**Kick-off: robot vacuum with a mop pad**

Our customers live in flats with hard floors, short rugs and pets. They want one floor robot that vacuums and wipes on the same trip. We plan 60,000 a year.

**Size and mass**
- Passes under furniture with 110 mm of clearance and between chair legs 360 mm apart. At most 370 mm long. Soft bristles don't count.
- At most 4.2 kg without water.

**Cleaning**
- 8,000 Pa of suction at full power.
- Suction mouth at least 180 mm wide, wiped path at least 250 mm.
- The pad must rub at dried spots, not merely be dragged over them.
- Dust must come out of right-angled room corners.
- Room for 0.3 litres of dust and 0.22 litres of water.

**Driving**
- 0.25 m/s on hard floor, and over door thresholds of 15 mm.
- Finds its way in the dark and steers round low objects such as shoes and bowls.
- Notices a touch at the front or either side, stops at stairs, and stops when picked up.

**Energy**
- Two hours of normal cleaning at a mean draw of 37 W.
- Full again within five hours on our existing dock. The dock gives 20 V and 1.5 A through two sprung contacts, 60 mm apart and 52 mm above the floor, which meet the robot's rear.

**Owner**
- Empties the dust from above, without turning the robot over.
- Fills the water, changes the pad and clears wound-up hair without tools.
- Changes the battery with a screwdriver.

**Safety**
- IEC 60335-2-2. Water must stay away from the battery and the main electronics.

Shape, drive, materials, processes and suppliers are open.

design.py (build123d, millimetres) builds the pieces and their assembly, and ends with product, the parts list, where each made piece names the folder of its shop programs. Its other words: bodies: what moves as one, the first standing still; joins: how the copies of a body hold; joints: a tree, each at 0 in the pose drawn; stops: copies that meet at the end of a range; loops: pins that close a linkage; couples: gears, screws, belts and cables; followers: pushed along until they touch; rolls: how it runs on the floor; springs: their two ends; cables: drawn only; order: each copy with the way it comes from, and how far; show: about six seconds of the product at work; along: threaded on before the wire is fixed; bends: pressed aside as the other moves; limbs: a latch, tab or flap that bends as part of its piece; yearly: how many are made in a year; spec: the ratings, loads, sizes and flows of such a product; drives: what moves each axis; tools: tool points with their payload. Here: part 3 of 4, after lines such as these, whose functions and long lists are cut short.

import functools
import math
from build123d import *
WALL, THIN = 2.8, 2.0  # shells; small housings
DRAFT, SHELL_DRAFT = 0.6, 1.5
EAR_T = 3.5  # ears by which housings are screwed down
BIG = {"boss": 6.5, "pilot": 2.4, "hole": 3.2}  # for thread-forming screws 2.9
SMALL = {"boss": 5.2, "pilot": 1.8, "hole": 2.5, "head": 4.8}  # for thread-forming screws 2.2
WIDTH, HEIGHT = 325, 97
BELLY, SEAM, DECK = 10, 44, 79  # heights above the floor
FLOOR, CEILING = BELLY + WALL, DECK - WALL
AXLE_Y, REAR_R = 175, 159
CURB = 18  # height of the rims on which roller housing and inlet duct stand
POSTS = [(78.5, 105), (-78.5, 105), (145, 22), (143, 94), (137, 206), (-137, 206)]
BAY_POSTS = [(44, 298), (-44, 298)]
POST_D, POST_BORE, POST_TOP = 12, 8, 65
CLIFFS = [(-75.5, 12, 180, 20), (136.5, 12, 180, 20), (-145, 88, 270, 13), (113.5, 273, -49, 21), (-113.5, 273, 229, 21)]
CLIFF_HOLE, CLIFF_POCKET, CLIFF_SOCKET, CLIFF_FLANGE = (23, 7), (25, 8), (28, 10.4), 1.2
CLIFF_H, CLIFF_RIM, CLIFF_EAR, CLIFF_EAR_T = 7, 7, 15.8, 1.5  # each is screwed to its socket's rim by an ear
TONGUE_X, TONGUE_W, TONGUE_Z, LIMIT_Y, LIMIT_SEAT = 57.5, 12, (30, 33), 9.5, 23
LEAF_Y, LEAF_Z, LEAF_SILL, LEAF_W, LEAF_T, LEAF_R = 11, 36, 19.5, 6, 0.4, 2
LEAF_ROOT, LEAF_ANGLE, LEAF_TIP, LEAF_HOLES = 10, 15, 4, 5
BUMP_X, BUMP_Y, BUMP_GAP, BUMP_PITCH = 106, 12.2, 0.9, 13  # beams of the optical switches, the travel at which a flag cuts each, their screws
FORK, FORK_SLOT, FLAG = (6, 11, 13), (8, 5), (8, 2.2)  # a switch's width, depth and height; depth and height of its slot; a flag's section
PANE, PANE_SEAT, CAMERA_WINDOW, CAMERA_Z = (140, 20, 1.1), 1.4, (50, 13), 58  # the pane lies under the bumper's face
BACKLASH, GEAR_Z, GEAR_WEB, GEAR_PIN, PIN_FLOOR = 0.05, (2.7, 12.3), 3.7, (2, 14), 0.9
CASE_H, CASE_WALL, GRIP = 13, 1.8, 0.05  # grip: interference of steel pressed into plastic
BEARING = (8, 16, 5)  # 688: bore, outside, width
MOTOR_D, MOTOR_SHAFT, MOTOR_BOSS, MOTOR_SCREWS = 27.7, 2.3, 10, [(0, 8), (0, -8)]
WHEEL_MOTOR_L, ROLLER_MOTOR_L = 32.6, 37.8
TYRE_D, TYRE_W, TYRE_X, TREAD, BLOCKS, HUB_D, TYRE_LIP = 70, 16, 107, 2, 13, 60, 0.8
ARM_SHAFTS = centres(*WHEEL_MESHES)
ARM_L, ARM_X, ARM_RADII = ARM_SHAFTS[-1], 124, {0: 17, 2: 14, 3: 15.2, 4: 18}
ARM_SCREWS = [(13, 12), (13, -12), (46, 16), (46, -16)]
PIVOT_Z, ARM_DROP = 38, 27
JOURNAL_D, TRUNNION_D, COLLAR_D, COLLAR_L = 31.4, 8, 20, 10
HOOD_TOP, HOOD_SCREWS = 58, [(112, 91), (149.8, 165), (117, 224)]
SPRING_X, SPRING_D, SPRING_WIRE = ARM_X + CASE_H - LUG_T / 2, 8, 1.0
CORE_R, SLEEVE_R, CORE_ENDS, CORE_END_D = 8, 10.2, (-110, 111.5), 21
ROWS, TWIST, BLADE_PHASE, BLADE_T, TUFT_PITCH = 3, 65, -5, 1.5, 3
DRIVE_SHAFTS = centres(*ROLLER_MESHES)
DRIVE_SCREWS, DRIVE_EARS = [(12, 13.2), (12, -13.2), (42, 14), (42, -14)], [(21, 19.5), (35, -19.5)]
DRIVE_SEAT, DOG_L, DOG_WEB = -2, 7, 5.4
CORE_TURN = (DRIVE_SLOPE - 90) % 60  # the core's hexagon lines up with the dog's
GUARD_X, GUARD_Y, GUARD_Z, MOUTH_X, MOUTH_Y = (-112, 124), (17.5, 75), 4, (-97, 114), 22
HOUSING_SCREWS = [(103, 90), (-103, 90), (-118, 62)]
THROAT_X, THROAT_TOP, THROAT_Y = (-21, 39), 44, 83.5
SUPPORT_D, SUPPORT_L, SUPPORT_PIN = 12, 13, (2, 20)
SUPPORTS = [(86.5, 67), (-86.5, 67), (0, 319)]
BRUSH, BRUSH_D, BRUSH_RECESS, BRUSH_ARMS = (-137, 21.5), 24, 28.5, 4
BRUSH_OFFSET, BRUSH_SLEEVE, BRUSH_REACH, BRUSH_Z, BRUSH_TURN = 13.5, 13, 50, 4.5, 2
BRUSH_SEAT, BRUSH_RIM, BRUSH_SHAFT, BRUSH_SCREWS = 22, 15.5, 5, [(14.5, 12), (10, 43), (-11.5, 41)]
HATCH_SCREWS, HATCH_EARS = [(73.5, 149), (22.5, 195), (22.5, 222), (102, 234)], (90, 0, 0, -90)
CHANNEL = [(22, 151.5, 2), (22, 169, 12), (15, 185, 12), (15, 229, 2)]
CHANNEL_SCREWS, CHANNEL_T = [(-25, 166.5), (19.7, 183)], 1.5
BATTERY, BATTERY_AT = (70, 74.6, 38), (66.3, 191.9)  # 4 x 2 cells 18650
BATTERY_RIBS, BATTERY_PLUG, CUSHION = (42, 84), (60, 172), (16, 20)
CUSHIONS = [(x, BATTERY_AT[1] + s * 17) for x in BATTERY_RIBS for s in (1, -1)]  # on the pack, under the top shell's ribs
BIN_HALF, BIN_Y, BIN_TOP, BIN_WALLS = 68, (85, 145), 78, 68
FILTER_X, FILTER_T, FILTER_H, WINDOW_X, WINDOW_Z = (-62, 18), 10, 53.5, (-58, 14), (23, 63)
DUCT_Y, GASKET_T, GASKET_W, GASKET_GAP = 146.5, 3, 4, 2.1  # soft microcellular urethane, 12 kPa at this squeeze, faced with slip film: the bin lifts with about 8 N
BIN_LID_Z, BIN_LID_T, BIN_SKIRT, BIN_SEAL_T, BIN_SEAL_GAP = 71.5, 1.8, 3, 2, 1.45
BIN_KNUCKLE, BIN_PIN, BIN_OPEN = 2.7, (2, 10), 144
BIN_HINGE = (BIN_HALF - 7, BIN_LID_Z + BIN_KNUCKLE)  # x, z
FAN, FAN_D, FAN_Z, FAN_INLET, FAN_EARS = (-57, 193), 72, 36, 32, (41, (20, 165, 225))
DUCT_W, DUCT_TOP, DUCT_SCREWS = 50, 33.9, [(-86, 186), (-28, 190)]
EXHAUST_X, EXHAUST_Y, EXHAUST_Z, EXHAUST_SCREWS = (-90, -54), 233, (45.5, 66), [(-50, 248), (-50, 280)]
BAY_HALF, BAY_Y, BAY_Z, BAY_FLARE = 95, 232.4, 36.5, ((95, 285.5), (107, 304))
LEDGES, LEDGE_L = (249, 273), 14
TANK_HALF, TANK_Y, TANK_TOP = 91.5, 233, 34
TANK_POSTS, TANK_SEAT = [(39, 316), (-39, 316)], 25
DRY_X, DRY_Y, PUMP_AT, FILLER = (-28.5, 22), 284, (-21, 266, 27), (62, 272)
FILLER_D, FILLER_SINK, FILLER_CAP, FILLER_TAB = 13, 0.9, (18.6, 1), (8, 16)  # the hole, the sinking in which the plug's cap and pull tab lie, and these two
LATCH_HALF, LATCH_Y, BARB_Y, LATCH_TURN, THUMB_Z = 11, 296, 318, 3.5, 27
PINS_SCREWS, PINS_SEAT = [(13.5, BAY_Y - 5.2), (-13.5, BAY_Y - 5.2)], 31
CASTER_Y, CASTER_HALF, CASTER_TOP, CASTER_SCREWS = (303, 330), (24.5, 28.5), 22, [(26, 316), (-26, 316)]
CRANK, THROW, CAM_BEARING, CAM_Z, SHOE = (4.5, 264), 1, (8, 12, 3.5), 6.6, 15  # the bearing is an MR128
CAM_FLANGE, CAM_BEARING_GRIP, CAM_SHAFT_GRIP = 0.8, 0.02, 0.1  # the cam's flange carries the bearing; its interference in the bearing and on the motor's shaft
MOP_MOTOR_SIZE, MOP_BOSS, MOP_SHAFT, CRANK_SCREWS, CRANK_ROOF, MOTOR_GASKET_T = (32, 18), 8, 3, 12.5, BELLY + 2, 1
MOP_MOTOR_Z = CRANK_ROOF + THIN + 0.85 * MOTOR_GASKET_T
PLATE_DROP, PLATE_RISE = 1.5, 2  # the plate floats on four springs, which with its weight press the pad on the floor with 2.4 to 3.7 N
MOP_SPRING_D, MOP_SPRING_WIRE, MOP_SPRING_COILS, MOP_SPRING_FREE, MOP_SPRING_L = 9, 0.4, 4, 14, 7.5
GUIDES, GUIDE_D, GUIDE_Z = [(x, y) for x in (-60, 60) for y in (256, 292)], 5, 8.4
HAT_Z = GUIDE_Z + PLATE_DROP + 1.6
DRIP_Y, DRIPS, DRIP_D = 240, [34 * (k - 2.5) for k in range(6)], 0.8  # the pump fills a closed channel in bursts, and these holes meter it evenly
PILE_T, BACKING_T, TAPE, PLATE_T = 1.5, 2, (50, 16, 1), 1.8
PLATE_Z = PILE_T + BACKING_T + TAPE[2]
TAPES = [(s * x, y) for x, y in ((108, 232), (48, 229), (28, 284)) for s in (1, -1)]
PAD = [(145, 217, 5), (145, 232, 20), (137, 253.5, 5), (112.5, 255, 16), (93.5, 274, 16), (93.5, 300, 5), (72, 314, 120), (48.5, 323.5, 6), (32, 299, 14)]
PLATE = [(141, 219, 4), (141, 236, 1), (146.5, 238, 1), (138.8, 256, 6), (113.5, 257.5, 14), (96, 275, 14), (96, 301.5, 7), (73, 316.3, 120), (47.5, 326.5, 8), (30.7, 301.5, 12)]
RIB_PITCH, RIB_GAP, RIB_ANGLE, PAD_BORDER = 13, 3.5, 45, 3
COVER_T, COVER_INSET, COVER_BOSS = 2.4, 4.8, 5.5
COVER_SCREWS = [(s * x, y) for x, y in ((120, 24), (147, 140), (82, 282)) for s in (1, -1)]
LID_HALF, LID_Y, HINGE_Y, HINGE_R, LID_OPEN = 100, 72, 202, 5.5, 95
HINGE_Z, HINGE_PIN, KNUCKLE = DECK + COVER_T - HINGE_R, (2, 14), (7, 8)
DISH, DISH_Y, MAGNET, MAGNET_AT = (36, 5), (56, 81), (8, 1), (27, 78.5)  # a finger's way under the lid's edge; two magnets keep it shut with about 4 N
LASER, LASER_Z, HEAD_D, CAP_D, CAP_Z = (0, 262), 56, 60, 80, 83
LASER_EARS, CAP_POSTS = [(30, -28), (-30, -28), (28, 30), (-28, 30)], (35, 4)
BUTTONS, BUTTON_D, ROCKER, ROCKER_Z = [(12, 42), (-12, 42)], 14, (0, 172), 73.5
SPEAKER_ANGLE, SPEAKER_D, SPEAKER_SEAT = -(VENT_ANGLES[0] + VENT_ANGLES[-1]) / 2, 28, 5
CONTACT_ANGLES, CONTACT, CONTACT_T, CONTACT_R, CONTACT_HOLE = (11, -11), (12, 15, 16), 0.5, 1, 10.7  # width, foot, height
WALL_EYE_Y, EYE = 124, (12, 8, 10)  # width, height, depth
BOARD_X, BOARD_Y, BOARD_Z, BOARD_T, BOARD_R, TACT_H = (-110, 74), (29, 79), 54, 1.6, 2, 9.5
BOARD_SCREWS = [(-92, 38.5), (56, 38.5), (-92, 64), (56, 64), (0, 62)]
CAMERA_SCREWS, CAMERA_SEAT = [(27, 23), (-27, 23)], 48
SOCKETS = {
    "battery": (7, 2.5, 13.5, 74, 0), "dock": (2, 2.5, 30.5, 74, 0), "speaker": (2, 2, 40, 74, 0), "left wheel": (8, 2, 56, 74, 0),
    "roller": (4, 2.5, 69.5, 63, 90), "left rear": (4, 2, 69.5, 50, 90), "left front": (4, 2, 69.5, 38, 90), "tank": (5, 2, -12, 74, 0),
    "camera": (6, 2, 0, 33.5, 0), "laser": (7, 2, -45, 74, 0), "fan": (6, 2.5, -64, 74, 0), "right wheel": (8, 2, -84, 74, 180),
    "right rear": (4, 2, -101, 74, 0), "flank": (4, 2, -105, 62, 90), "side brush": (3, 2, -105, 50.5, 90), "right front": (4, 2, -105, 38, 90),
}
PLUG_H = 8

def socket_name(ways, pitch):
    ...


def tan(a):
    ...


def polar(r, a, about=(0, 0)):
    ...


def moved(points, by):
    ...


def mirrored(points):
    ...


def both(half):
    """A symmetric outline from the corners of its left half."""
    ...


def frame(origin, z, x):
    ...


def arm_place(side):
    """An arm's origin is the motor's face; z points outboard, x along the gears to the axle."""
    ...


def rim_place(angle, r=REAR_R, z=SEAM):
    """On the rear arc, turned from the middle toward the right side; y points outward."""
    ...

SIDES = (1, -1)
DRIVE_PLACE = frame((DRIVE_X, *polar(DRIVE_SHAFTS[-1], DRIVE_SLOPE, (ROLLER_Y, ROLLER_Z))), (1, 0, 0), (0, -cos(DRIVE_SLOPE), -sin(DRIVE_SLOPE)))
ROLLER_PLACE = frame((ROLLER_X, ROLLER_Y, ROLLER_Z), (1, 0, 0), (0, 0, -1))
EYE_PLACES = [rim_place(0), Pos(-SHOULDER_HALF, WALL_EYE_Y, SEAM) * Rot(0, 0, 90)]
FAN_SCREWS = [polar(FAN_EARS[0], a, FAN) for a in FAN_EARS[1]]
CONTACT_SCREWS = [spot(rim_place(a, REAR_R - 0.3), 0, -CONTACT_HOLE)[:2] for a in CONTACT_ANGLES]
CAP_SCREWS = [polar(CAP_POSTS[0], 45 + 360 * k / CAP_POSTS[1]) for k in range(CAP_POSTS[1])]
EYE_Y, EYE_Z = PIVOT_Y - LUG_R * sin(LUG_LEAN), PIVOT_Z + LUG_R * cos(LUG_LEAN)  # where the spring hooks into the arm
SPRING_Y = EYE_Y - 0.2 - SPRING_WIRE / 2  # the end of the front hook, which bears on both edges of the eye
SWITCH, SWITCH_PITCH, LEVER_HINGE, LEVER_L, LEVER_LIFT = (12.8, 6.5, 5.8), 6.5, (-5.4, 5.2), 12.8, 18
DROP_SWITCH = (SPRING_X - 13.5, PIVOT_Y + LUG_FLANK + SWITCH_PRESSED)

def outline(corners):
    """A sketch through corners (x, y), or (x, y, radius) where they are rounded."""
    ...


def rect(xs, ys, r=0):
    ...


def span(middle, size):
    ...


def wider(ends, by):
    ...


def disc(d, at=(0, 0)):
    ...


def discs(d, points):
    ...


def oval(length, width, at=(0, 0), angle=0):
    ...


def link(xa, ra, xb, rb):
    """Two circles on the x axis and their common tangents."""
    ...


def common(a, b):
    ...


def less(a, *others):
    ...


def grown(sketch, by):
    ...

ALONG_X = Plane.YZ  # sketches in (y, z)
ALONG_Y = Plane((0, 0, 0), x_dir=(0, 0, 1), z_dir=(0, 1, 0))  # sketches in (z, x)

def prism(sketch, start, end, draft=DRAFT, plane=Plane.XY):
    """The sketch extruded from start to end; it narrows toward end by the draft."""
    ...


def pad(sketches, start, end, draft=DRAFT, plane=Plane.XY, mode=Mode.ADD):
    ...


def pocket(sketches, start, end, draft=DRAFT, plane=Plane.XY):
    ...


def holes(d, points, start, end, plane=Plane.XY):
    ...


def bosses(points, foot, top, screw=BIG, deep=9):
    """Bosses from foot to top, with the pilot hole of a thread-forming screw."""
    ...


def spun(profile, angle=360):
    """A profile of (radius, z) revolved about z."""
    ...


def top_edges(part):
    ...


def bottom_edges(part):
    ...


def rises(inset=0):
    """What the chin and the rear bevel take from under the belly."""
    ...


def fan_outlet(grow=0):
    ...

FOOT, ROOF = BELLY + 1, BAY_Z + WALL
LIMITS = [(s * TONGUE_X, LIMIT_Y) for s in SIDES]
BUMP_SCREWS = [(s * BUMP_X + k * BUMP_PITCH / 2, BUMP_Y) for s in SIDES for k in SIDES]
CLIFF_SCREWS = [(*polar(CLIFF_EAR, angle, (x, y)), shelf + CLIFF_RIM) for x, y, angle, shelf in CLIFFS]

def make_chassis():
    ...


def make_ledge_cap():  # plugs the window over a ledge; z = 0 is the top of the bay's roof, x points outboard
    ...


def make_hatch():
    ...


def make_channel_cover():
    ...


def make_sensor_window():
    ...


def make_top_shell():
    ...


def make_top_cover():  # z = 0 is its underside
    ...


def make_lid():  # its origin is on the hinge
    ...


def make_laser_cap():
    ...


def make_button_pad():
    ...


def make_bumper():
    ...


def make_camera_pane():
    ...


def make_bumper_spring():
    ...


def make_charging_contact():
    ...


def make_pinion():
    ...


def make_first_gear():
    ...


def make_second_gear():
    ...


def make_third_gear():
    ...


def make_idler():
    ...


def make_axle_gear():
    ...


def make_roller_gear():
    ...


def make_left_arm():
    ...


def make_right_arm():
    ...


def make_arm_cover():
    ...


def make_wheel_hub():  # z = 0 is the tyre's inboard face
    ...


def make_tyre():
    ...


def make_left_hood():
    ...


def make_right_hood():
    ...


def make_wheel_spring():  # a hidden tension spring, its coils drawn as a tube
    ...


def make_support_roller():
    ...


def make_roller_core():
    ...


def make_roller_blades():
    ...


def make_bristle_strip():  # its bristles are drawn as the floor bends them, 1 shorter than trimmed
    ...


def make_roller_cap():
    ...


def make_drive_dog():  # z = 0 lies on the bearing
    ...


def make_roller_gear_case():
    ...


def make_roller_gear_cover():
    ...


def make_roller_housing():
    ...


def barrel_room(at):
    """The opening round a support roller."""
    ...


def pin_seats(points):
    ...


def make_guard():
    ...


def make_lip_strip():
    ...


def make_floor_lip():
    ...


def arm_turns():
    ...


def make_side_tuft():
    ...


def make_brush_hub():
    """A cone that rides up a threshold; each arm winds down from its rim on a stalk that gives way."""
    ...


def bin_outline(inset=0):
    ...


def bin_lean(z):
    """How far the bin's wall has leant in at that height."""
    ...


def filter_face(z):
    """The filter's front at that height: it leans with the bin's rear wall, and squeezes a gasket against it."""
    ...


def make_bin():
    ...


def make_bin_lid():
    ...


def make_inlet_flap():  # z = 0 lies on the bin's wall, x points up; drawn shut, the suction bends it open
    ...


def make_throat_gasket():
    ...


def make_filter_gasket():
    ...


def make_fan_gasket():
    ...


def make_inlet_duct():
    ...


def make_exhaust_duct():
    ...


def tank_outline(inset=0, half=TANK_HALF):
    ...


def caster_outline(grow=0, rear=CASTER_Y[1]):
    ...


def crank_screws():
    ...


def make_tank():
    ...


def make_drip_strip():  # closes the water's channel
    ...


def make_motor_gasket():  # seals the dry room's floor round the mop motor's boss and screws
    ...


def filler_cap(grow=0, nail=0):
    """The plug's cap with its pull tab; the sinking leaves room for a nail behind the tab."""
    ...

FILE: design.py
def make_tank_lid():
    rear, under, top = AXLE_Y + REAR_R, TANK_TOP, TANK_TOP + THIN
    with BuildPart() as lid:
        pad(tank_outline(half=BAY_HALF - 0.8), under, top, 0)
        bosses(TANK_POSTS, under, TANK_SEAT + THIN, deep=8)
        pocket(Pos(*FILLER) * filler_cap(0.7, 4), top, top - FILLER_SINK, 2)
        holes(FILLER_D, [FILLER], top - FILLER_SINK, under)  # ends level with the lid's underside, so that no air is trapped and the tank fills to its 0.22 litres
        pad([rect(span(s * 45, 1.3), (TANK_Y + 8, CASTER_Y[0])) for s in SIDES], under, under - 3, 0)
        pad([rect(span(s * 80, 2), (TANK_Y + 4, CASTER_Y[0] - 3)) for s in SIDES], top, BAY_Z - 0.15, 0)  # runners under the bay's roof
        pad(less(tank_outline(THIN + 0.15), tank_outline(THIN + 1.55), rect(wider(DRY_X, 4), (0, rear))), under, under - 1.5, 0)  # locates it for welding
        # Latch: a tongue with a barb steps down to a thumb pad, which bottoms before the tongue is overstrained; 6 N free it, and its ridge draws the tank out
        step, low = BARB_Y + 1.4, THUMB_Z
        pocket([rect(span(s * (LATCH_HALF + 0.75), 1.5), (LATCH_Y, rear)) for s in SIDES], under, top, 0)
        pocket(rect(span(0, 2 * LATCH_HALF + 1), (step + THIN, rear)), under, top, 0)
        thumb = outline([(step, under), (step + 0.1, low, 2), (rear - 1.1, low), (rear - 1, low + 3), (rear - 2.4, low + 3), (rear - 2.8, low + 1.8), (step + THIN + 0.1, low + 1.8, 0.5), (step + THIN, under)])
        add(prism(thumb, -LATCH_HALF, LATCH_HALF, 0, ALONG_X) & prism(rect(span(0, 2 * LATCH_HALF), (LATCH_Y, rear + 1)), under, low - 1))
        pad(outline([(BARB_Y - 5, top), (BARB_Y, top), (BARB_Y - 0.05, BAY_Z + 0.9), (BARB_Y - 1, BAY_Z + 0.9)]), -6, 6, 0, ALONG_X)
    return lid.part


def make_filler_plug():  # z = 0 is the underside of its cap
    r, under = FILLER_D / 2, FILLER_SINK - THIN
    with BuildPart() as plug:
        pad(filler_cap(), 0, FILLER_CAP[1], 0)
        add(spun([(r - 1.8, 0), (r - 1.8, under - 3), (r - 0.4, under - 3), (r + 0.7, under - 0.6), (r + 0.7, under - 0.1), (r + 0.3, under), (r + 0.3, 0)]))
        holes(1.3, [(0, 3)], 0, FILLER_CAP[1])  # lets air follow the water
    return plug.part


def make_caster_plate():
    x, y = SUPPORTS[2]
    pedestal = lambda inset: grown(outline(both([(CASTER_HALF[0] - 0.5, CASTER_Y[0] + 1), (CASTER_HALF[0] - 0.5, y - 6), (13, CASTER_Y[1] - 0.6, 4)])), -inset)

    def solid(inset):
        with BuildPart() as block:
            pad(pedestal(inset), CASTER_TOP - 3 + inset, GUARD_Z + inset, 7)
            pad(outline([(CASTER_Y[0], CASTER_TOP + 1), (CASTER_Y[0], BELLY + 0.6 + inset), (y - 5, GUARD_Z + inset), (CASTER_Y[1], GUARD_Z + inset), (CASTER_Y[1], CASTER_TOP + 1)]), -40, 40, 0, ALONG_X, Mode.INTERSECT)
            add(prism(caster_outline(-inset) if not inset else less(caster_outline(-inset), *discs(7.4, CASTER_SCREWS))[0], CASTER_TOP, BELLY + inset).cut(rises(inset)))
        return block.part

    with BuildPart() as plate:
        add(solid(0))
        add(solid(1.7), mode=Mode.SUBTRACT)
        pad([rect(span(s * (SUPPORT_PIN[1] / 2 - 1), 4.6), span(y, 6)) for s in SIDES], GUARD_Z + 1, SUPPORT_D / 2, 0)
        add(pin_seats(SUPPORTS[2:]), mode=Mode.SUBTRACT)
        pocket([barrel_room((x, y))], 0, BELLY + 3, 0)
        pocket(rect(span(x, SUPPORT_PIN[1] - 0.6), span(y, 1.3)), 0, SUPPORT_D / 2, 0)
        holes(SMALL["head"], CASTER_SCREWS, BELLY - 4, CASTER_TOP - THIN)
        holes(SMALL["hole"], CASTER_SCREWS, CASTER_TOP - THIN, CASTER_TOP)
    return plate.part


def mop_shaft_end(grip=0):
    """The motor's shaft, with a flat 0.5 deep."""
    return common(disc(MOP_SHAFT - grip), rect(span(0, 2 * MOP_SHAFT), (grip / 2 + 0.5 - MOP_SHAFT / 2, MOP_SHAFT)))


def make_mop_cam():  # z = 0 is the underside of its bearing
    bore, outside, wide = CAM_BEARING
    with BuildPart() as cam:
        pad(disc(bore + CAM_BEARING_GRIP, (0, THROW)), 0, wide + 1.2, 0)
        chamfer(top_edges(cam), 0.3)
        pad(disc(bore + 1.2, (0, THROW)), 0, -CAM_FLANGE, 0)
        pocket(mop_shaft_end(CAM_SHAFT_GRIP), -CAM_FLANGE, wide + 1.2, 0)
    return cam.part


def make_cam_shoe():  # z = 0 is the underside of its bearing
    bore, outside, wide = CAM_BEARING
    with BuildPart() as shoe:
        pad(rect(span(0, SHOE), span(0, SHOE), 3), 0, wide + 1, 0)
        chamfer(bottom_edges(shoe), 0.3)
        pocket(disc(outside - GRIP), 0, wide, 0)
        pocket(disc(outside - 1.2), wide, wide + 1, 0)
    return shoe.part


def make_mop_plate():
    top, front, free = PLATE_Z + PLATE_T, PLATE[0][1], BELLY - PLATE_RISE - 0.2
    slot = lambda grow: rect(span(CRANK[0], SHOE + 0.15 + 2 * grow), span(CRANK[1], SHOE + 2 * THROW + 0.6 + 2 * grow), 1 + grow)
    with BuildPart() as plate:
        pad(outline(both(PLATE)), PLATE_Z, top, 0)
        pad(less(common(outline(both(PLATE)), rect((-WIDTH, WIDTH), (PLATE[2][1] + 2, WIDTH + 9))), grown(outline(both(PLATE)), -1.4)), top, free, 0)
        # A bevel at its leading edge, and a notch that clears the channel cover
        pocket(outline([(front - 1, PLATE_Z + 1.5), (front + 2, PLATE_Z), (front - 1, PLATE_Z)]), -WIDTH, WIDTH, 0, ALONG_X)
        pocket(rect(span(0, 28), (front - 5, CHANNEL[-1][1] - 2.5), 3), PLATE_Z, top, 0)
        # Hats that slide on the guide posts and seat the springs, the slot of the cam's shoe, and holes through which the water drips on the pad
        pad([oval(15, 13, p) for p in GUIDES], top, HAT_Z, 5)
        pad([less(disc(MOP_SPRING_D + 2.6, p), disc(MOP_SPRING_D + 0.4, p))[0] for p in GUIDES], HAT_Z, HAT_Z + 1.2, 0)
        pocket([oval(11.4, 9.4, p) for p in GUIDES], PLATE_Z, GUIDE_Z + PLATE_DROP, 5)
        pocket([oval(GUIDE_D + 2 * THROW + 0.6, GUIDE_D + 0.3, p) for p in GUIDES], GUIDE_Z, HAT_Z, 0)
        pad(slot(1.5), top, CRANK_ROOF - PLATE_RISE - 0.4, 1)
        pocket(slot(0), PLATE_Z, CRANK_ROOF, 0)
        pad([oval(10.4, 8.4, (x, DRIP_Y)) for x in DRIPS], top, free, 0)
        pocket([oval(8, 6, (x, DRIP_Y)) for x in DRIPS], free, PLATE_Z, 3)
    return plate.part


def make_mop_spring():  # a hidden compression spring, drawn as a tube without its coils
    with BuildPart() as spring:
        pad(less(disc(MOP_SPRING_D), disc(MOP_SPRING_D - 2 * MOP_SPRING_WIRE)), 0, MOP_SPRING_L, 0)
    return spring.part


def make_cushion():
    with BuildPart() as cushion:
        pad(rect(span(0, CUSHION[0]), span(0, CUSHION[1]), 3), 0, GASKET_T, 0)
    return cushion.part


def make_pad_backing():
    with BuildPart() as backing:
        pad(outline(both(PAD)), 0, BACKING_T, 0)
    return backing.part


def dirt_channels():
    """The diagonal channels between the pile's ribs."""
    field = grown(outline(both(PAD)), -PAD_BORDER - 0.8)
    bands = [Pos(0, CRANK[1]) * Rot(0, 0, RIB_ANGLE) * rect(span(0, 2 * WIDTH), span(k * RIB_PITCH, RIB_GAP)) for k in range(-9, 10)]
    return [face for band in bands if (cut := band & field) for face in cut.faces() if face.area > 10 * RIB_GAP]


def make_pad_pile():
    with BuildPart() as pile:
        pad(grown(outline(both(PAD)), -0.6), 0, PILE_T, 0)
        pocket(dirt_channels(), 0, PILE_T, 0)
    return pile.part


def make_main_board():
    with BuildPart() as board:
        pad(rect(BOARD_X, BOARD_Y, BOARD_R), 0, BOARD_T, 0)
        holes(3.2, BOARD_SCREWS, 0, BOARD_T)
    return board.part



def block(xs, ys, z0, z1, r=0, mode=Mode.ADD):
    pad(rect(xs, ys, r), z0, z1, 0, mode=mode)


def drum(d, z0, z1, at=(0, 0), mode=Mode.ADD):
    pad(disc(d, at), z0, z1, 0, mode=mode)


def make_screw(d, long, tapping=True):
    """Pan head with a cross recess: ISO 7049 if it forms its thread, else ISO 7045."""
    r, head, high = d / 2, d * (0.95 if tapping else 1), d * 0.83
    tip = [(d * 0.1, -long), (r, d * 0.8 - long)] if tapping else [(r - 0.3, -long), (r, 0.3 - long)]
    with BuildPart() as screw:
        add(spun([(0, -long), *tip, (r, 0), (head, 0), (head, high, high * 0.55), (0, high)]))
        pocket([rect(span(0, d), span(0, d / 4)), rect(span(0, d / 4), span(0, d))], high, high / 2, 0)
    return screw.part


def make_pin(d, long):
    with BuildPart() as pin:
        drum(d, 0, long)
        chamfer(pin.edges().filter_by(GeomType.CIRCLE), d / 10)
    return pin.part


def make_ring(bore, outside, wide):
    with BuildPart() as ring:
        pad(less(disc(outside), disc(bore)), 0, wide, 0)
    return ring.part


def cam_race(out):
    """Where the rings of the eccentric's bearing meet."""
    r, wide = sum(CAM_BEARING[:2]) / 4 - 0.3 + out, CAM_BEARING[2]
    return [(r, 0), (r, wide / 2 - 0.6), (r + 0.6, wide / 2), (r, wide / 2 + 0.6), (r, wide)]


def make_cam_ring(d, out):  # the balls are drawn as a ridge on the inner ring
    with BuildPart() as ring:
        add(spun([(d / 2, 0), *cam_race(out), (d / 2, CAM_BEARING[2])]))
    return ring.part


def make_can_motor(long, encoder=False):
    """Brushed motor in a can of 27.7; z = 0 is its face."""
    with BuildPart() as motor:
        drum(MOTOR_D, 0, 5.5 - long)
        fillet(top_edges(motor), 0.9)
        drum(MOTOR_D - 1, 5.5 - long, -long)
        drum(MOTOR_BOSS, 0, THIN)
        if encoder:
            drum(MOTOR_D - 3, -long, -long - 1.6)
            block(span(9, 4), span(0, 12), -long - 1.6, -long - 5)
            block(span(-9, 2), span(0, 7), -long - 1.6, -long - 4.5)
        else:
            drum(MOTOR_BOSS, -long, -long - 2.5)
            pad([rect(span(0, 2.8), span(s * 9, 0.4)) for s in SIDES], -long, -long - 5, 0)
        drum(MOTOR_SHAFT + 0.04, THIN, -long - 3, mode=Mode.SUBTRACT)
        holes(2.5, MOTOR_SCREWS, 0, -6)
    return motor.part


def make_can_rotor(long, front, encoder=False):
    with BuildPart() as rotor:
        drum(MOTOR_SHAFT, front, -long - 2.5)
        if encoder:
            drum(12, -long - 2.2, -long - 4.6)
    return rotor.part


def make_flat_motor():
    """Flat brushless motor with its face on z = 0 and its shaft down."""
    with BuildPart() as motor:
        drum(MOP_MOTOR_SIZE[0], 0, MOP_MOTOR_SIZE[1])
        fillet(top_edges(motor), 0.8)
        drum(MOP_BOSS, 0, -2.5)
        drum(MOP_SHAFT + 0.04, -2.5, 10, mode=Mode.SUBTRACT)
        holes(2, crank_screws(), 0, 4.5)
    return motor.part


def make_flat_motor_shaft():
    with BuildPart() as shaft:
        drum(MOP_SHAFT, 9.9, CAM_Z + CAM_BEARING[2] + 1.2 - MOP_MOTOR_Z)
        pad(mop_shaft_end(), 0, CAM_Z + 0.1 - MOP_MOTOR_Z, 0)
    return shaft.part


def make_brush_gearmotor():
    with BuildPart() as unit:
        pad(Rot(0, 0, 90) * link(0, 10, 28, 12.6), 0, 12, 0)
        inward = [math.degrees(math.atan2(min(y, 28) - y, -x)) for x, y in BRUSH_SCREWS]
        pad([oval(14, 6.4, polar(3.8, a, at), a) for at, a in zip(BRUSH_SCREWS, inward)], 0, 2.5, 0)
        drum(24.4, 12, 43, (0, 28))
        drum(9, 0, -THIN)
        drum(7.2, -THIN, 8, mode=Mode.SUBTRACT)
        holes(BIG["hole"], BRUSH_SCREWS, 0, 2.5)
    return unit.part


def make_brush_shaft():
    with BuildPart() as shaft:
        drum(7.1, 7.9, -THIN - 3)
        block(span(0, BRUSH_SHAFT), span(0, BRUSH_SHAFT), -THIN - 3, -THIN - 11.5)
        pocket([rect(span(s * BRUSH_SHAFT / 2, 1), span(0, 6)) for s in SIDES], -THIN - 7.5, -THIN - 9.5, 0)
    return shaft.part


def make_fan_housing():
    outlet = tuple(x - FAN[0] for x in fan_outlet())
    with BuildPart() as fan:
        drum(FAN_D, 0, 20)
        fillet(fan.edges().filter_by(GeomType.CIRCLE), 2)
        block(outlet, (0, EXHAUST_Y + 4 - FAN[1]), 4, 20)
        drum(44, 20, 28)
        pad([Rot(0, 0, a) * oval(14, 7, (FAN_EARS[0] - 3.5, 0)) for a in FAN_EARS[1]], 0, 3, 0)
        drum(FAN_D - 4, 2, 18, mode=Mode.SUBTRACT)
        block(wider(outlet, -1.5), (0, FAN_D), 5.5, 18, mode=Mode.SUBTRACT)
        drum(FAN_INLET, 0, 2, mode=Mode.SUBTRACT)
        drum(3.06, 18, 26, mode=Mode.SUBTRACT)
        holes(BIG["hole"], [polar(FAN_EARS[0], a) for a in FAN_EARS[1]], 0, 3)
    return fan.part


def make_fan_impeller():
    with BuildPart() as impeller:
        drum(56, 15.5, 17)
        pad([Rot(0, 0, 40 * k) * Pos(14, 0) * Rot(0, 0, 40) * rect((0, 15), span(0, 1)) for k in range(9)], 15.5, 4, 0)
        pad(less(disc(56), disc(FAN_INLET)), 4, 3, 0)
        drum(8, 15.5, 11)
        drum(3, 17, 25.9)
    return impeller.part


def make_laser_base():
    with BuildPart() as base:
        pad(link(0, 35, 44, 12), 0, 16, 0)
        drum(21, 0, -13, (44, 0))  # its belt motor
        pad([Rot(0, 0, math.degrees(math.atan2(y, x))) * oval(14, 7.5, (math.hypot(x, y) - 3.25, 0)) for x, y in LASER_EARS], 0, 2.5, 0)
        drum(30.1, 16, 8, mode=Mode.SUBTRACT)
        holes(BIG["hole"], LASER_EARS, 0, 2.5)
    return base.part


def make_laser_head():
    with BuildPart() as head:
        drum(30, 8.1, 16.5)
        drum(HEAD_D, 16.5, HEIGHT - LASER_Z - 5.5)
        fillet(top_edges(head), 2)
        holes(6, [(CAP_Z - LASER_Z + 4, s * 11) for s in SIDES], -HEAD_D / 2, 8 - HEAD_D / 2, ALONG_Y)
    return head.part


def make_camera():
    with BuildPart() as camera:
        block(span(0, 44), (-14, 3), 0, 18, 1.5)
        block(span(0, 62), (-3.5, 3), 0, 2, 1.5)
        pad(discs(9, [(CAMERA_Z - CAMERA_SEAT, 16 * k) for k in (-1, 0, 1)]), -14, -15.5, 0, ALONG_Y)
        holes(SMALL["hole"], [(x, 0) for x, y in CAMERA_SCREWS], 0, 2)
    return camera.part


def make_battery():
    cell = BATTERY[1] / 4
    with BuildPart() as pack:
        pad(rect(span(0, BATTERY[1]), (0, BATTERY[2]), cell / 2), -BATTERY[0] / 2, BATTERY[0] / 2, 0, ALONG_X)
        block(span(BATTERY_PLUG[0] - BATTERY_AT[0], 12), span(BATTERY_PLUG[1] - BATTERY_AT[1], 8.5), BATTERY[2], BATTERY[2] + PLUG_H)  # socket and plug as one
    return pack.part

def make_drop_sensor():
    with BuildPart() as sensor:
        pad(grown(oval(*CLIFF_POCKET), -0.1), 0, CLIFF_H, 0)
        ear = CLIFF_RIM - CLIFF_FLANGE
        pad(oval(12, 5.6, (CLIFF_EAR - 3.2, 0)), ear, ear + CLIFF_EAR_T, 0)
        holes(SMALL["hole"], [(CLIFF_EAR, 0)], ear, ear + CLIFF_EAR_T)
        holes(4, [(s * 5.2, 0) for s in SIDES], 0, 2)
        block(span(0, 8), span(0, 4), CLIFF_H, CLIFF_H + 3)
    return sensor.part


def make_infrared_eye():
    """Its neck sits in a notch of the wall; y points outward."""
    with BuildPart() as eye:
        block(span(0, EYE[0]), (-4, -0.4), 0, EYE[1])
        block(span(0, EYE[0] + 4), (-EYE[2], -3.3), 0, EYE[1])
    return eye.part


def make_optical_switch():
    """Slotted light barrier; its origin is under the beam, and its slot opens to -y."""
    (wide, deep, high), front = FORK, -3
    with BuildPart() as fork:
        block(span(0, wide), (front, front + deep), 0, high)
        block(span(0, BUMP_PITCH + 5.4), span(0, 6), 0, THIN, 1)
        block(span(0, wide), (front, front + FORK_SLOT[0]), *span(high / 2, FORK_SLOT[1]), mode=Mode.SUBTRACT)
        holes(SMALL["hole"], [(s * BUMP_PITCH / 2, 0) for s in SIDES], 0, THIN)
    return fork.part


def make_magnet():
    with BuildPart() as magnet:
        drum(MAGNET[0], 0, MAGNET[1])
        chamfer(magnet.edges().filter_by(GeomType.CIRCLE), 0.1)
    return magnet.part


def make_switch_case():
    top = SWITCH[1] - 1.5
    with BuildPart() as case:
        block(span(0, SWITCH[0]), (-1.5, top), 0, SWITCH[2], 0.4)
        pad([rect(span(5.08 * k, 0.5), (-5, -1.5)) for k in (-1, 0, 1)], *span(SWITCH[2] / 2, 1.2), 0)
        holes(2, [(s * SWITCH_PITCH / 2, 0) for s in SIDES], 0, SWITCH[2])
        drum(1.3, *span(SWITCH[2] / 2, 3.4), LEVER_HINGE, Mode.SUBTRACT)
    return case.part


def make_switch_lever():  # its origin is on its hinge
    with BuildPart() as lever:
        pad([disc(1.2), rect((0, LEVER_L), span(0, 0.3))], *span(SWITCH[2] / 2, 3.2), 0)
    return lever.part


def make_rocker_switch():
    with BuildPart() as switch:
        block(span(0, 21), span(0, 15), 0, 2)
        block(span(0, 19), span(0, 12.7), 0, -11)
        pad([rect(span(s * 3.5, 0.8), span(0, 4.8)) for s in SIDES], -11, -17, 0)
        pad(outline([(2, -8), (2, 8), (5, 8), (3, 0)]), -5, 5, 0, ALONG_Y)
    return switch.part


def make_tact_switch():
    with BuildPart() as switch:
        block(span(0, 6), span(0, 6), 0, 3.5)
        drum(3.5, 3.5, TACT_H)
    return switch.part


def make_speaker():
    with BuildPart() as speaker:
        drum(SPEAKER_D, 0, -2.6)
        drum(13.5, -2.6, -5)
        pocket(disc(SPEAKER_D - 4), 0, -1.5, 60)
    return speaker.part


def make_socket(ways, pitch):
    """A keyed JST socket with its plug in it."""
    long = (ways - 1) * pitch + 2 * pitch
    with BuildPart() as socket:
        block(span(0, long), span(0, 2.25 * pitch), 0, PLUG_H - 2)
        block(span(0, long - 0.6), span(0, 1.7 * pitch), PLUG_H - 2, PLUG_H)
    return socket.part


def make_spring_pins():
    with BuildPart() as pins:
        block(span(0, 16), (-3.2, 0), 0, 12)
        block(span(0, 20), (-8, -3.2), 0, 12)
        block(span(0, 33), (-8, -3.2), PINS_SEAT - TANK_SEAT, PINS_SEAT - TANK_SEAT + 2, 1.5)
        holes(SMALL["hole"], moved(PINS_SCREWS, (0, -BAY_Y)), 5, 9)
        pad(discs(1.5, [(4.5, 3 * (k - 1.5)) for k in range(4)]), 0, TANK_Y - BAY_Y, 0, ALONG_Y)
    return pins.part


def make_contact_pads():
    with BuildPart() as pads:
        block(span(0, 16), (0, 2.4), 0, TANK_TOP - TANK_SEAT)
        block(span(0, 20), (2.4, 4.5), 0, TANK_TOP - TANK_SEAT)
    return pads.part


def make_pump():
    with BuildPart() as pump:
        pad(rect(span(0, 14), span(0, 12), 2), -13, 13, 0, ALONG_Y)
        pad(disc(2), -16, 16, 0, ALONG_Y)
    return pump.part


def make_grommet():  # drawn free, but for its hole, which the tube stretches from 2.4
    with BuildPart() as grommet:
        block(span(0, 9.4), span(0, 2), -4.7, TANK_TOP - PUMP_AT[2] + 0.8)
        pad([rect(span(0, 12), span(s * 1.5, 1)) for s in SIDES], -6, TANK_TOP - PUMP_AT[2], 0)
        holes(2.9, [(0, 0)], -2, 2, ALONG_Y)
    return grommet.part


def make_filter():
    wide, pleats, field = FILTER_X[1] - FILTER_X[0], 18, [z - FLOOR - THIN for z in wider(WINDOW_Z, 1)]
    step = (wide - 6) / pleats / 2
    fold = [(k * step - (wide - 6) / 2, (FILTER_T - 2.4) * (k % 2 - 0.5)) for k in range(2 * pleats + 1)]
    with BuildPart() as cassette:
        block(span(0, wide), span(0, FILTER_T), 0, FILTER_H)
        block(span(0, wide - 6), span(0, FILTER_T), *field, mode=Mode.SUBTRACT)
        pad(outline(moved(fold, (0, 0.8)) + moved(fold[::-1], (0, -0.8))), *field, 0)
    return cassette.part


def make_bin_seal():
    with BuildPart() as ring:
        pad(less(bin_outline(THIN + BIN_SEAL_GAP - BIN_SEAL_T), bin_outline(THIN + BIN_SEAL_GAP)), 0, -BIN_SKIRT, 0)
    return ring.part


def make_hook_tape():
    with BuildPart() as tape:
        block(span(0, TAPE[0]), span(0, TAPE[1]), 0, TAPE[2])
    return tape.part


# Places

FLIP = Rot(180, 0, 0)
PLUG_Z = BOARD_Z + BOARD_T + PLUG_H
LEAF_PLACE = frame((0, LEAF_Y, LEAF_Z), (0, -1, 0), (0, 0, 1))
SPEAKER_PLACE = rim_place(SPEAKER_ANGLE, REAR_R - SPEAKER_SEAT, CEILING + 0.5) * Rot(DRAFT, 0, 0) * Pos(0, 0, -SPEAKER_D / 2 - 4.7) * ALONG_Y.location
FILTER_PLACE = Pos(sum(FILTER_X) / 2, filter_face(FLOOR + THIN), FLOOR + THIN + 0.1) * Rot(-DRAFT, 0, 0) * Pos(0, FILTER_T / 2)
FLAP_PLACE = Pos(0, BIN_Y[0] + THIN + bin_lean(0), 0) * Rot(DRAFT, 0, 0) * ALONG_Y.location


def switch_place(side):
    """A drop switch lying on its hood, its lever forward with the tip outboard."""
    return frame((side * DROP_SWITCH[0], DROP_SWITCH[1], HOOD_TOP + SWITCH[2] * (side > 0)), (0, 0, -side), (side, 0, 0))


def cliff_places(lift):
    return [Pos(x, y, shelf + lift) * Rot(0, 0, angle) for x, y, angle, shelf in CLIFFS]


def downward(points, z):
    return [Pos(x, y, z) for x, y in points]


def upward(points, z):
    return [Pos(x, y, z) * FLIP for x, y in points]


ARMS = [arm_place(s) for s in SIDES]
WHEELS = [arm * Pos(ARM_L, 0, TYRE_X - ARM_X) for arm in ARMS]
SWITCHES = [switch_place(s) for s in SIDES]
DOG_PLACE = DRIVE_PLACE * Pos(DRIVE_SHAFTS[-1], 0, DRIVE_SEAT) * FLIP
CORE_PLACE = ROLLER_PLACE * Rot(0, 0, CORE_TURN)
BEARINGS = [arm * Pos(ARM_L, 0, z) for arm in ARMS for z in (THIN - BEARING[2], -COLLAR_L)] + [DRIVE_PLACE * Pos(DRIVE_SHAFTS[-1], 0, DRIVE_SEAT), ROLLER_PLACE * Pos(0, 0, CORE_ENDS[0] + 0.3)]

if __name__ == "__main__":
    big, small, medium, long_small = make_screw(2.9, 9.5), make_screw(2.2, 6.5), make_screw(2.2, 9.5), make_screw(2.2, 13)
    motor_screw, gear_pin, support_pin, hinge_pin = make_screw(2.5, 5, False), make_pin(*GEAR_PIN), make_pin(*SUPPORT_PIN), make_pin(*HINGE_PIN)
    inner_ring, outer_ring = make_ring(BEARING[0], 10.6, BEARING[2]), make_ring(11, *BEARING[1:])
    pinion, first_gear, second_gear, third_gear, axle_gear = make_pinion(), make_first_gear(), make_second_gear(), make_third_gear(), make_axle_gear()
    arm_cover, hub, tyre, spring, support = make_arm_cover(), make_wheel_hub(), make_tyre(), make_wheel_spring(), make_support_roller()
    wheel_motor, wheel_rotor = make_can_motor(WHEEL_MOTOR_L, True), make_can_rotor(WHEEL_MOTOR_L, 8, True)
    window, drop_sensor, eye, contact = make_sensor_window(), make_drop_sensor(), make_infrared_eye(), make_charging_contact()
    switch_case, switch_lever, tact = make_switch_case(), make_switch_lever(), make_tact_switch()
    strip, tuft, tape = make_bristle_strip(), make_side_tuft(), make_hook_tape()
    filter_gasket, cushion, ledge_cap = make_filter_gasket(), make_cushion(), make_ledge_cap()
    mop_screw, washer, mop_spring = make_screw(2, 6, False), make_ring(2.4, 7, 0.5), make_mop_spring()
    optical_switch, magnet, bin_pin = make_optical_switch(), make_magnet(), make_pin(*BIN_PIN)
    sockets = lambda *kind: [Pos(x, y, BOARD_Z + BOARD_T) * Rot(0, 0, a) * socket for socket in [make_socket(*kind)] for *k, x, y, a in SOCKETS.values() if tuple(k) == kind]
    assembly = Compound(children=[
        Location() * make_chassis(),  # Chassis-1
        *[Pos(s * (BAY_HALF - 2), y, ROOF) * Rot(0, 0, 90 - 90 * s) * ledge_cap for s in SIDES for y in LEDGES],  # Ledge cap
        Location() * make_top_shell(),  # Top shell-1
        *[p * big for p in upward(POSTS + BAY_POSTS, POST_TOP - 3.4)],  # Shell screw
        Pos(0, 0, DECK) * make_top_cover(),  # Top cover-1
        *[p * small for p in upward(COVER_SCREWS, DECK - COVER_BOSS - THIN)],  # Cover screw
        Pos(0, HINGE_Y, HINGE_Z) * make_lid(),  # Lid-1
        *[frame((s * (LID_HALF - KNUCKLE[1] + 1), HINGE_Y, HINGE_Z), (s, 0, 0), (0, 1, 0)) * hinge_pin for s in SIDES],  # Hinge pin
        *[Pos(*MAGNET_AT, z) * magnet for z in (DECK + 0.05, DECK - MAGNET[1] - 0.05)],  # Lid magnet
        Pos(*LASER, CAP_Z) * make_laser_cap(),  # Laser cap-1
        *[p * medium for p in upward(moved(CAP_SCREWS, LASER), CAP_Z - WALL)],  # Cap screw
        Pos(0, BUTTONS[0][1], CEILING) * make_button_pad(),  # Button pad-1
        Pos(*ROCKER, ROCKER_Z) * make_rocker_switch(),  # Main switch-1
        SPEAKER_PLACE * make_speaker(),  # Speaker-1
        Location() * make_bumper(),  # Bumper-1
        frame((0, PANE_SEAT, CAMERA_Z), (0, -1, 0), (1, 0, 0)) * make_camera_pane(),  # Camera pane-1
        LEAF_PLACE * make_bumper_spring(),  # Bumper spring-1
        *[LEAF_PLACE * Pos(0, s * LEAF_HOLES, LEAF_T) * small for s in SIDES],  # Leaf screw
        *[p * long_small for p in upward(LIMITS, LIMIT_SEAT)],  # Limit screw
        *[Pos(s * BUMP_X, BUMP_Y, SEAM) * optical_switch for s in SIDES],  # Bump switch
        *[p * small for p in downward(BUMP_SCREWS, SEAM + THIN)],  # Switch screw
        *[p * switch_case for p in SWITCHES],  # Microswitch
        *[p * Pos(*LEVER_HINGE) * Rot(0, 0, LEVER_LIFT) * switch_lever for p in SWITCHES],  # Microswitch lever
        *[p * window for p in cliff_places(0)],  # Sensor window
        *[p * drop_sensor for p in cliff_places(CLIFF_FLANGE)],  # Drop sensor
        *[Pos(x, y, z + CLIFF_EAR_T) * small for x, y, z in CLIFF_SCREWS],  # Sensor screw
        *[p * eye for p in EYE_PLACES],  # Infrared eye
        *[rim_place(a, REAR_R - 0.3) * contact for a in CONTACT_ANGLES],  # Charging contact
        *[p * small for p in downward(CONTACT_SCREWS, SEAM + CONTACT_T)],  # Contact screw
        Pos(*BATTERY_AT, FLOOR) * make_battery(),  # Battery-1
        *[p * cushion for p in downward(CUSHIONS, FLOOR + BATTERY[2])],  # Cushion
        Pos(0, 0, BELLY) * make_hatch(),  # Battery hatch-1
        *[p * small for p in upward(HATCH_SCREWS, BELLY + 2)],  # Hatch screw
        Pos(0, 0, BELLY) * make_channel_cover(),  # Channel cover-1
        *[p * medium for p in upward(CHANNEL_SCREWS, BELLY - CHANNEL_T)],  # Channel screw
        ARMS[0] * make_left_arm(),  # Left arm-1
        ARMS[1] * make_right_arm(),  # Right arm-1
        *[arm * Pos(0, 0, CASE_H) * arm_cover for arm in ARMS],  # Arm cover
        *[arm * p * medium for arm in ARMS for p in downward(ARM_SCREWS, CASE_H + THIN)],  # Arm screw
        *[arm * wheel_motor for arm in ARMS],  # Wheel motor
        *[arm * wheel_rotor for arm in ARMS],  # Wheel motor rotor
        *[case * p * motor_screw for case in [*ARMS, DRIVE_PLACE] for p in downward(MOTOR_SCREWS, THIN)],  # Motor screw
        *[case * Pos(0, 0, GEAR_Z[0] - 0.3) * pinion for case in [*ARMS, DRIVE_PLACE]],  # Pinion
        *[case * Pos(x, 0, PIN_FLOOR) * gear_pin for case, shafts in zip([*ARMS, DRIVE_PLACE], (ARM_SHAFTS, ARM_SHAFTS, DRIVE_SHAFTS)) for x in shafts[1:-1]],  # Gear pin
        *[arm * Pos(ARM_SHAFTS[1], 0, GEAR_Z[0]) * first_gear for arm in ARMS],  # First gear
        *[arm * Pos(ARM_SHAFTS[2], 0, GEAR_Z[1]) * FLIP * second_gear for arm in ARMS],  # Second gear
        *[arm * Pos(ARM_SHAFTS[3], 0, GEAR_Z[0]) * third_gear for arm in ARMS],  # Third gear
        *[arm * Pos(ARM_L, 0) * axle_gear for arm in ARMS],  # Axle gear
        *[p * inner_ring for p in BEARINGS],  # Bearing inner ring
        *[p * outer_ring for p in BEARINGS],  # Bearing outer ring
        *[p * hub for p in WHEELS],  # Wheel hub
        *[p * tyre for p in WHEELS],  # Tyre
        *[p * Pos(0, 0, 1.5) * FLIP * big for p in WHEELS],  # Wheel screw
        Location() * make_left_hood(),  # Left hood-1
        Location() * make_right_hood(),  # Right hood-1
        *[p * big for p in downward(HOOD_SCREWS + mirrored(HOOD_SCREWS), PIVOT_Z + EAR_T)],  # Hood screw
        *[frame((s * SPRING_X, SPRING_Y, EYE_Z), (0, 1, 0), (1, 0, 0)) * spring for s in SIDES],  # Wheel spring
        Location() * make_roller_housing(),  # Roller housing-1
        *[p * big for p in downward(HOUSING_SCREWS, CURB + EAR_T)],  # Housing screw
        DRIVE_PLACE * make_roller_gear_case(),  # Roller gear case-1
        DRIVE_PLACE * Pos(0, 0, CASE_H) * make_roller_gear_cover(),  # Roller gear cover-1
        *[DRIVE_PLACE * p * medium for p in downward(DRIVE_SCREWS, CASE_H + THIN)],  # Gear cover screw
        *[DRIVE_PLACE * p * big for p in downward(DRIVE_EARS, 3)],  # Gear case screw
        DRIVE_PLACE * make_can_motor(ROLLER_MOTOR_L),  # Roller motor-1
        DRIVE_PLACE * make_can_rotor(ROLLER_MOTOR_L, 12),  # Roller motor rotor-1
        DRIVE_PLACE * Pos(DRIVE_SHAFTS[1], 0, GEAR_Z[0]) * second_gear,  # Second gear-3
        DRIVE_PLACE * Pos(DRIVE_SHAFTS[2], 0, GEAR_Z[0]) * make_idler(),  # Idler-1
        DRIVE_PLACE * Pos(DRIVE_SHAFTS[3], 0) * make_roller_gear(),  # Roller gear-1
        DOG_PLACE * make_drive_dog(),  # Drive dog-1
        DOG_PLACE * Pos(0, 0, DOG_WEB) * big,  # Dog screw-1
        CORE_PLACE * make_roller_core(),  # Roller core-1
        ROLLER_PLACE * make_roller_blades(),  # Roller blades-1
        *[ROLLER_PLACE * Rot(0, 0, 360 * k / ROWS) * strip for k in range(ROWS)],  # Bristle strip
        ROLLER_PLACE * Pos(0, 0, CORE_ENDS[0] - 0.5) * make_roller_cap(),  # Roller cap-1
        Location() * make_guard(),  # Roller guard-1
        Location() * make_lip_strip(),  # Lip strip-1
        Location() * make_floor_lip(),  # Floor lip-1
        *[frame((x, y, SUPPORT_D / 2), (1, 0, 0), (0, 1, 0)) * support for x, y in SUPPORTS],  # Support roller
        *[frame((x - SUPPORT_PIN[1] / 2, y, SUPPORT_D / 2), (1, 0, 0), (0, 1, 0)) * support_pin for x, y in SUPPORTS],  # Support pin
        Pos(*BRUSH, BRUSH_SEAT) * make_brush_gearmotor(),  # Brush gearmotor-1
        Pos(*BRUSH, BRUSH_SEAT) * make_brush_shaft(),  # Brush gearmotor shaft-1
        *[p * big for p in downward(moved(BRUSH_SCREWS, BRUSH), BRUSH_SEAT + 2.5)],  # Gearmotor screw
        Pos(*BRUSH, BRUSH_Z) * make_brush_hub(),  # Brush hub-1
        *[Pos(*BRUSH, BRUSH_Z) * turn * tuft for turn in arm_turns()],  # Side tuft
        Pos(0, THROAT_Y + CURB * tan(DRAFT)) * Rot(DRAFT, 0, 0) * ALONG_Y.location * make_throat_gasket(),  # Throat gasket-1
        Location() * make_bin(),  # Bin-1
        Location() * make_bin_lid(),  # Bin lid-1
        *[frame((BIN_HINGE[0], y, BIN_HINGE[1]), (0, way, 0), (1, 0, 0)) * bin_pin for y, way in zip(BIN_Y, SIDES)],  # Bin pin
        Pos(0, 0, BIN_LID_Z) * make_bin_seal(),  # Bin seal-1
        FLAP_PLACE * make_inlet_flap(),  # Inlet flap-1
        FILTER_PLACE * make_filter(),  # Filter-1
        Pos(0, DUCT_Y - GASKET_T - CURB * tan(DRAFT)) * Rot(-DRAFT, 0, 0) * ALONG_Y.location * filter_gasket,  # Filter gasket-1
        FILTER_PLACE * Pos(-sum(FILTER_X) / 2, FILTER_T / 2, -FLOOR - THIN) * ALONG_Y.location * filter_gasket,  # Filter gasket-2
        Location() * make_inlet_duct(),  # Inlet duct-1
        *[p * big for p in downward(DUCT_SCREWS, CURB + EAR_T)],  # Duct screw
        Pos(*FAN, DUCT_TOP) * make_fan_gasket(),  # Fan gasket-1
        Pos(*FAN, FAN_Z) * make_fan_housing(),  # Fan-1
        Pos(*FAN, FAN_Z) * make_fan_impeller(),  # Fan impeller-1
        *[p * big for p in downward(FAN_SCREWS, FAN_Z + 3)],  # Fan screw
        Location() * make_exhaust_duct(),  # Exhaust duct-1
        *[p * big for p in downward(EXHAUST_SCREWS, EXHAUST_Z[0] + 3)],  # Exhaust screw
        Pos(*LASER, LASER_Z) * make_laser_base(),  # Laser scanner-1
        Pos(*LASER, LASER_Z) * make_laser_head(),  # Laser head-1
        *[p * big for p in downward(moved(LASER_EARS, LASER), LASER_Z + 2.5)],  # Laser screw
        Pos(0, CAMERA_SCREWS[0][1], CAMERA_SEAT) * make_camera(),  # Camera-1
        *[p * medium for p in downward(CAMERA_SCREWS, CAMERA_SEAT + 2)],  # Camera screw
        Pos(0, 0, BOARD_Z) * make_main_board(),  # Main board-1
        *[p * big for p in downward(BOARD_SCREWS, BOARD_Z + BOARD_T)],  # Board screw
        *[p * tact for p in downward(BUTTONS, BOARD_Z + BOARD_T)],  # Tact switch
        *sockets(2, 2),  # Socket PH2
        *sockets(3, 2),  # Socket PH3
        *sockets(4, 2),  # Socket PH4
        *sockets(5, 2),  # Socket PH5
        *sockets(6, 2),  # Socket PH6
        *sockets(7, 2),  # Socket PH7
        *sockets(8, 2),  # Socket PH8
        *sockets(2, 2.5),  # Socket XH2
        *sockets(4, 2.5),  # Socket XH4
        *sockets(6, 2.5),  # Socket XH6
        *sockets(7, 2.5),  # Socket XH7
        Pos(0, BAY_Y, TANK_SEAT) * make_spring_pins(),  # Spring pins-1
        *[p * small for p in downward(PINS_SCREWS, PINS_SEAT + 2)],  # Connector screw
        Location() * make_tank(),  # Tank-1
        Location() * make_tank_lid(),  # Tank lid-1
        Pos(0, DRIP_Y, BELLY) * make_drip_strip(),  # Drip strip-1
        Pos(*CRANK, CRANK_ROOF + THIN) * make_motor_gasket(),  # Motor gasket-1
        *[p * big for p in upward(TANK_POSTS, TANK_SEAT)],  # Tank screw
        Pos(*FILLER, TANK_TOP + THIN - FILLER_SINK) * make_filler_plug(),  # Filler plug-1
        Pos(0, TANK_Y, TANK_SEAT) * make_contact_pads(),  # Contact pads-1
        Pos(*PUMP_AT) * make_pump(),  # Pump-1
        Pos(PUMP_AT[0], DRY_Y + THIN / 2, PUMP_AT[2]) * make_grommet(),  # Grommet-1
        Location() * make_caster_plate(),  # Support plate-1
        *[p * small for p in upward(CASTER_SCREWS, CASTER_TOP - THIN)],  # Support screw
        Pos(*CRANK, MOP_MOTOR_Z) * make_flat_motor(),  # Mop motor-1
        Pos(*CRANK, MOP_MOTOR_Z) * make_flat_motor_shaft(),  # Mop motor shaft-1
        *[p * mop_screw for p in upward(moved(crank_screws(), CRANK), CRANK_ROOF)],  # Mop motor screw
        Pos(*CRANK, CAM_Z) * make_mop_cam(),  # Mop cam-1
        Pos(CRANK[0], CRANK[1] + THROW, CAM_Z) * make_cam_ring(CAM_BEARING[0], 0),  # Cam bearing inner ring-1
        Pos(CRANK[0], CRANK[1] + THROW, CAM_Z) * make_cam_ring(CAM_BEARING[1], 0.05),  # Cam bearing outer ring-1
        Pos(CRANK[0], CRANK[1] + THROW, CAM_Z) * make_cam_shoe(),  # Cam shoe-1
        Location() * make_mop_plate(),  # Mop plate-1
        *[p * mop_spring for p in downward(GUIDES, HAT_Z)],  # Mop spring
        *[p * washer for p in upward(GUIDES, GUIDE_Z)],  # Guide washer
        *[p * small for p in upward(GUIDES, GUIDE_Z - 0.5)],  # Guide screw
        *[p * tape for p in downward(TAPES, PLATE_Z - TAPE[2])],  # Hook tape
        Pos(0, 0, PILE_T) * make_pad_backing(),  # Pad backing-1
        Location() * make_pad_pile(),  # Pad pile-1
    ])

BLACK, SATIN, RUBBER = "#1d1d1f plastic", "#262628 plastic", "#202021 rubber"
X, Y, Z = [1, 0, 0], [0, 1, 0], [0, 0, 1]
UP, DOWN, AHEAD, BEHIND = Z, [0, 0, -1], [0, -1, 0], Y
HANDS = ("left", "right")


def made(name, material, finish, **more):
    return {name: {"folder": name.lower().replace(" ", "_"), "material": material, "finish": finish, **more}}


def bought(name, what, material, finish, grams, **more):
    return {name: {"bought": what, "material": material, "finish": finish, "grams": grams, **more}}


def tapped(d, pitch, points, deep):
    return [{"male": False, "d": d, "pitch": pitch, "from": [x, y, 0], "to": [x, y, deep]} for x, y in points]


def copies(name, count, first=1):
    return [f"{name}-{k}" for k in range(first, first + count)]


def hinge(name, on, at, axis, **more):
    return {"name": name, "type": "hinge", "on": on, "moves": name, "at": list(at), "axis": list(axis), **more}


def put(names, way=None, travel=30, **more):
    return {"put": [names] if isinstance(names, str) else names, **({"from": way, "travel": travel} if way else {}), **more}


def lead(d, finish, *points):
    """A cable through points on the frame; a point may name another body first, and end in a direction."""
    through = [p if isinstance(p[0], str) else ("frame", *p) for p in points]
    return {"d": d, "finish": finish, "through": [[p[0], list(p[1:4]), *p[4:]] for p in through]}


def pair(d, *points):
    """A red and a black lead side by side."""
    way, leads = lead(d, RED, *points)["through"], [{"d": d, "finish": finish, "through": []} for finish in (RED, DARK)]
    for k, (body, at, *heading) in enumerate(way):
        chord = Vector(way[min(k + 1, len(way) - 1)][1]) - Vector(way[max(k - 1, 0)][1])
        aside = (Vector(heading[0]) if heading and not heading[0][2] else chord).cross(Vector(Z)).normalized() * 0.52 * d
        for one, s in zip(leads, SIDES):
            one["through"].append([body, [round(v, 1) for v in Vector(at) + aside * s], *heading])
    return leads


def plug(name, shift=0):
    ways, pitch, x, y, angle = SOCKETS[name]
    return (*polar(shift, angle, (x, y)), PLUG_Z, UP)


def lane(name, side, column, row, shift=0):
    """From a socket along the board's rear edge, round the post and past the bin."""
    x, y = plug(name, shift)[:2]
    over = [(x + side * 9, y + column - 1, 69 + row / 2)] if side * x < 58 else []
    return [plug(name, shift), *over, (side * max(73, side * x + 3), 81, 69.5 + row), (side * (88 + 3 * column), 102, 62 + 3 * row), (side * (89 + 3 * column), 134, 58 + 3 * row)]


SOCKET_NAMES = {s[:2]: socket_name(*s[:2]) for s in SOCKETS.values()}
SOCKET_COPIES = [c for kind, name in SOCKET_NAMES.items() for c in copies(name, sum(s[:2] == kind for s in SOCKETS.values()))]
WHEEL_MOTOR = "brushed DC motor 365, 12 V 3 W, 6500 rpm, 2 A stalled, with magnet disc and two Hall sensors"
ROLLER_MOTOR = "brushed DC motor RS-385, 12 V 8 W, 9500 rpm, 4.3 A stalled, with suppressors"
BRUSH_MOTOR = "side brush gear motor 12 V 2 W, 45 to 1, 180 rpm, grooved square shaft 5"
MOP_MOTOR = "flat brushless motor 32 x 18, 14.4 V 3 W, 10 mN m at 1800 rpm, with a speed-holding driver for a four-cell pack, sealed ball bearings and shaft 3 with a flat"
CAM_RINGS = "sealed stainless ball bearing SMR128-2RS, 8 x 12 x 3.5"
BLOWER = "brushless suction motor with centrifugal fan 14.4 V 55 W, 35000 rpm, 8000 Pa, with driver and speed signal"
SCANNER = "360 degree laser distance scanner 5 V 2 W with belt motor and bearing"
MICROSWITCH = "lever microswitch D2F-01L, gold contacts, 0.1 A"

pieces = {
    **made("Chassis", "ABS", BLACK), **made("Top shell", "ABS", BLACK), **made("Top cover", "ABS", SATIN), **made("Lid", "ABS", SATIN), **made("Laser cap", "ABS", SATIN),
    **made("Button pad", "silicone", "#55565a rubber"), **made("Bumper", "ABS", BLACK), **made("Camera pane", "acrylic", "clear"),
    **made("Bumper spring", "stainless spring steel 301", "stainless steel", flexible=True), **made("Charging contact", "phosphor bronze", "nickel"),
    **made("Sensor window", "PC", "#6e6e70 plastic"), **made("Battery hatch", "ABS", BLACK), **made("Ledge cap", "ABS", BLACK), **made("Channel cover", "ABS", "#868583 plastic"),
    **made("Left arm", "ABS", BLACK), **made("Right arm", "ABS", BLACK), **made("Arm cover", "ABS", BLACK), **made("Left hood", "ABS", BLACK), **made("Right hood", "ABS", BLACK),
    **made("Pinion", "brass C360", "brass"), **made("First gear", "acetal (POM)", "white plastic"), **made("Second gear", "PA6", "#e8e2c8 plastic"),
    **made("Third gear", "acetal (POM)", "white plastic"), **made("Axle gear", "PA6", "#e8e2c8 plastic"), **made("Idler", "acetal (POM)", "white plastic"), **made("Roller gear", "PA6", "#e8e2c8 plastic"),
    **made("Wheel hub", "ABS", BLACK), **made("Tyre", "TPE", RUBBER), **made("Wheel spring", "spring steel", "steel"), **made("Support roller", "acetal (POM)", SATIN),
    **made("Roller housing", "ABS", BLACK), **made("Roller gear case", "ABS", BLACK), **made("Roller gear cover", "acetal (POM)", BLACK), **made("Drive dog", "acetal (POM)", BLACK),
    **made("Roller core", "ABS", BLACK), **made("Roller blades", "TPE", RUBBER), **made("Roller cap", "acetal (POM)", SATIN),
    **made("Roller guard", "ABS", BLACK), **made("Lip strip", "ABS", BLACK), **made("Floor lip", "TPE", "#141415 rubber"), **made("Brush hub", "TPU", BLACK),
    **made("Bin", "PC", "clear"), **made("Bin lid", "ABS", "#55565a plastic"), **made("Inlet flap", "silicone", "#8c8d90 rubber"),
    **made("Throat gasket", "foam", "#333335 foam"), **made("Filter gasket", "foam", "#333335 foam"), **made("Fan gasket", "foam", "#333335 foam"),
    **made("Inlet duct", "ABS", BLACK), **made("Exhaust duct", "ABS", BLACK), **made("Main board", "FR4", "green"),
    **made("Tank", "PC", BLACK), **made("Tank lid", "PC", BLACK), **made("Filler plug", "silicone", "#3f6fd0 rubber"), **made("Support plate", "ABS", BLACK),
    **made("Drip strip", "PC", BLACK), **made("Motor gasket", "rubber EPDM", RUBBER), **made("Mop spring", "stainless steel 304", "stainless steel"),
    **made("Mop cam", "acetal (POM)", "white plastic"), **made("Cam shoe", "acetal (POM)", "white plastic"), **made("Cushion", "foam", "#333335 foam"), **made("Mop plate", "ABS", "#3f6fd0 plastic"),
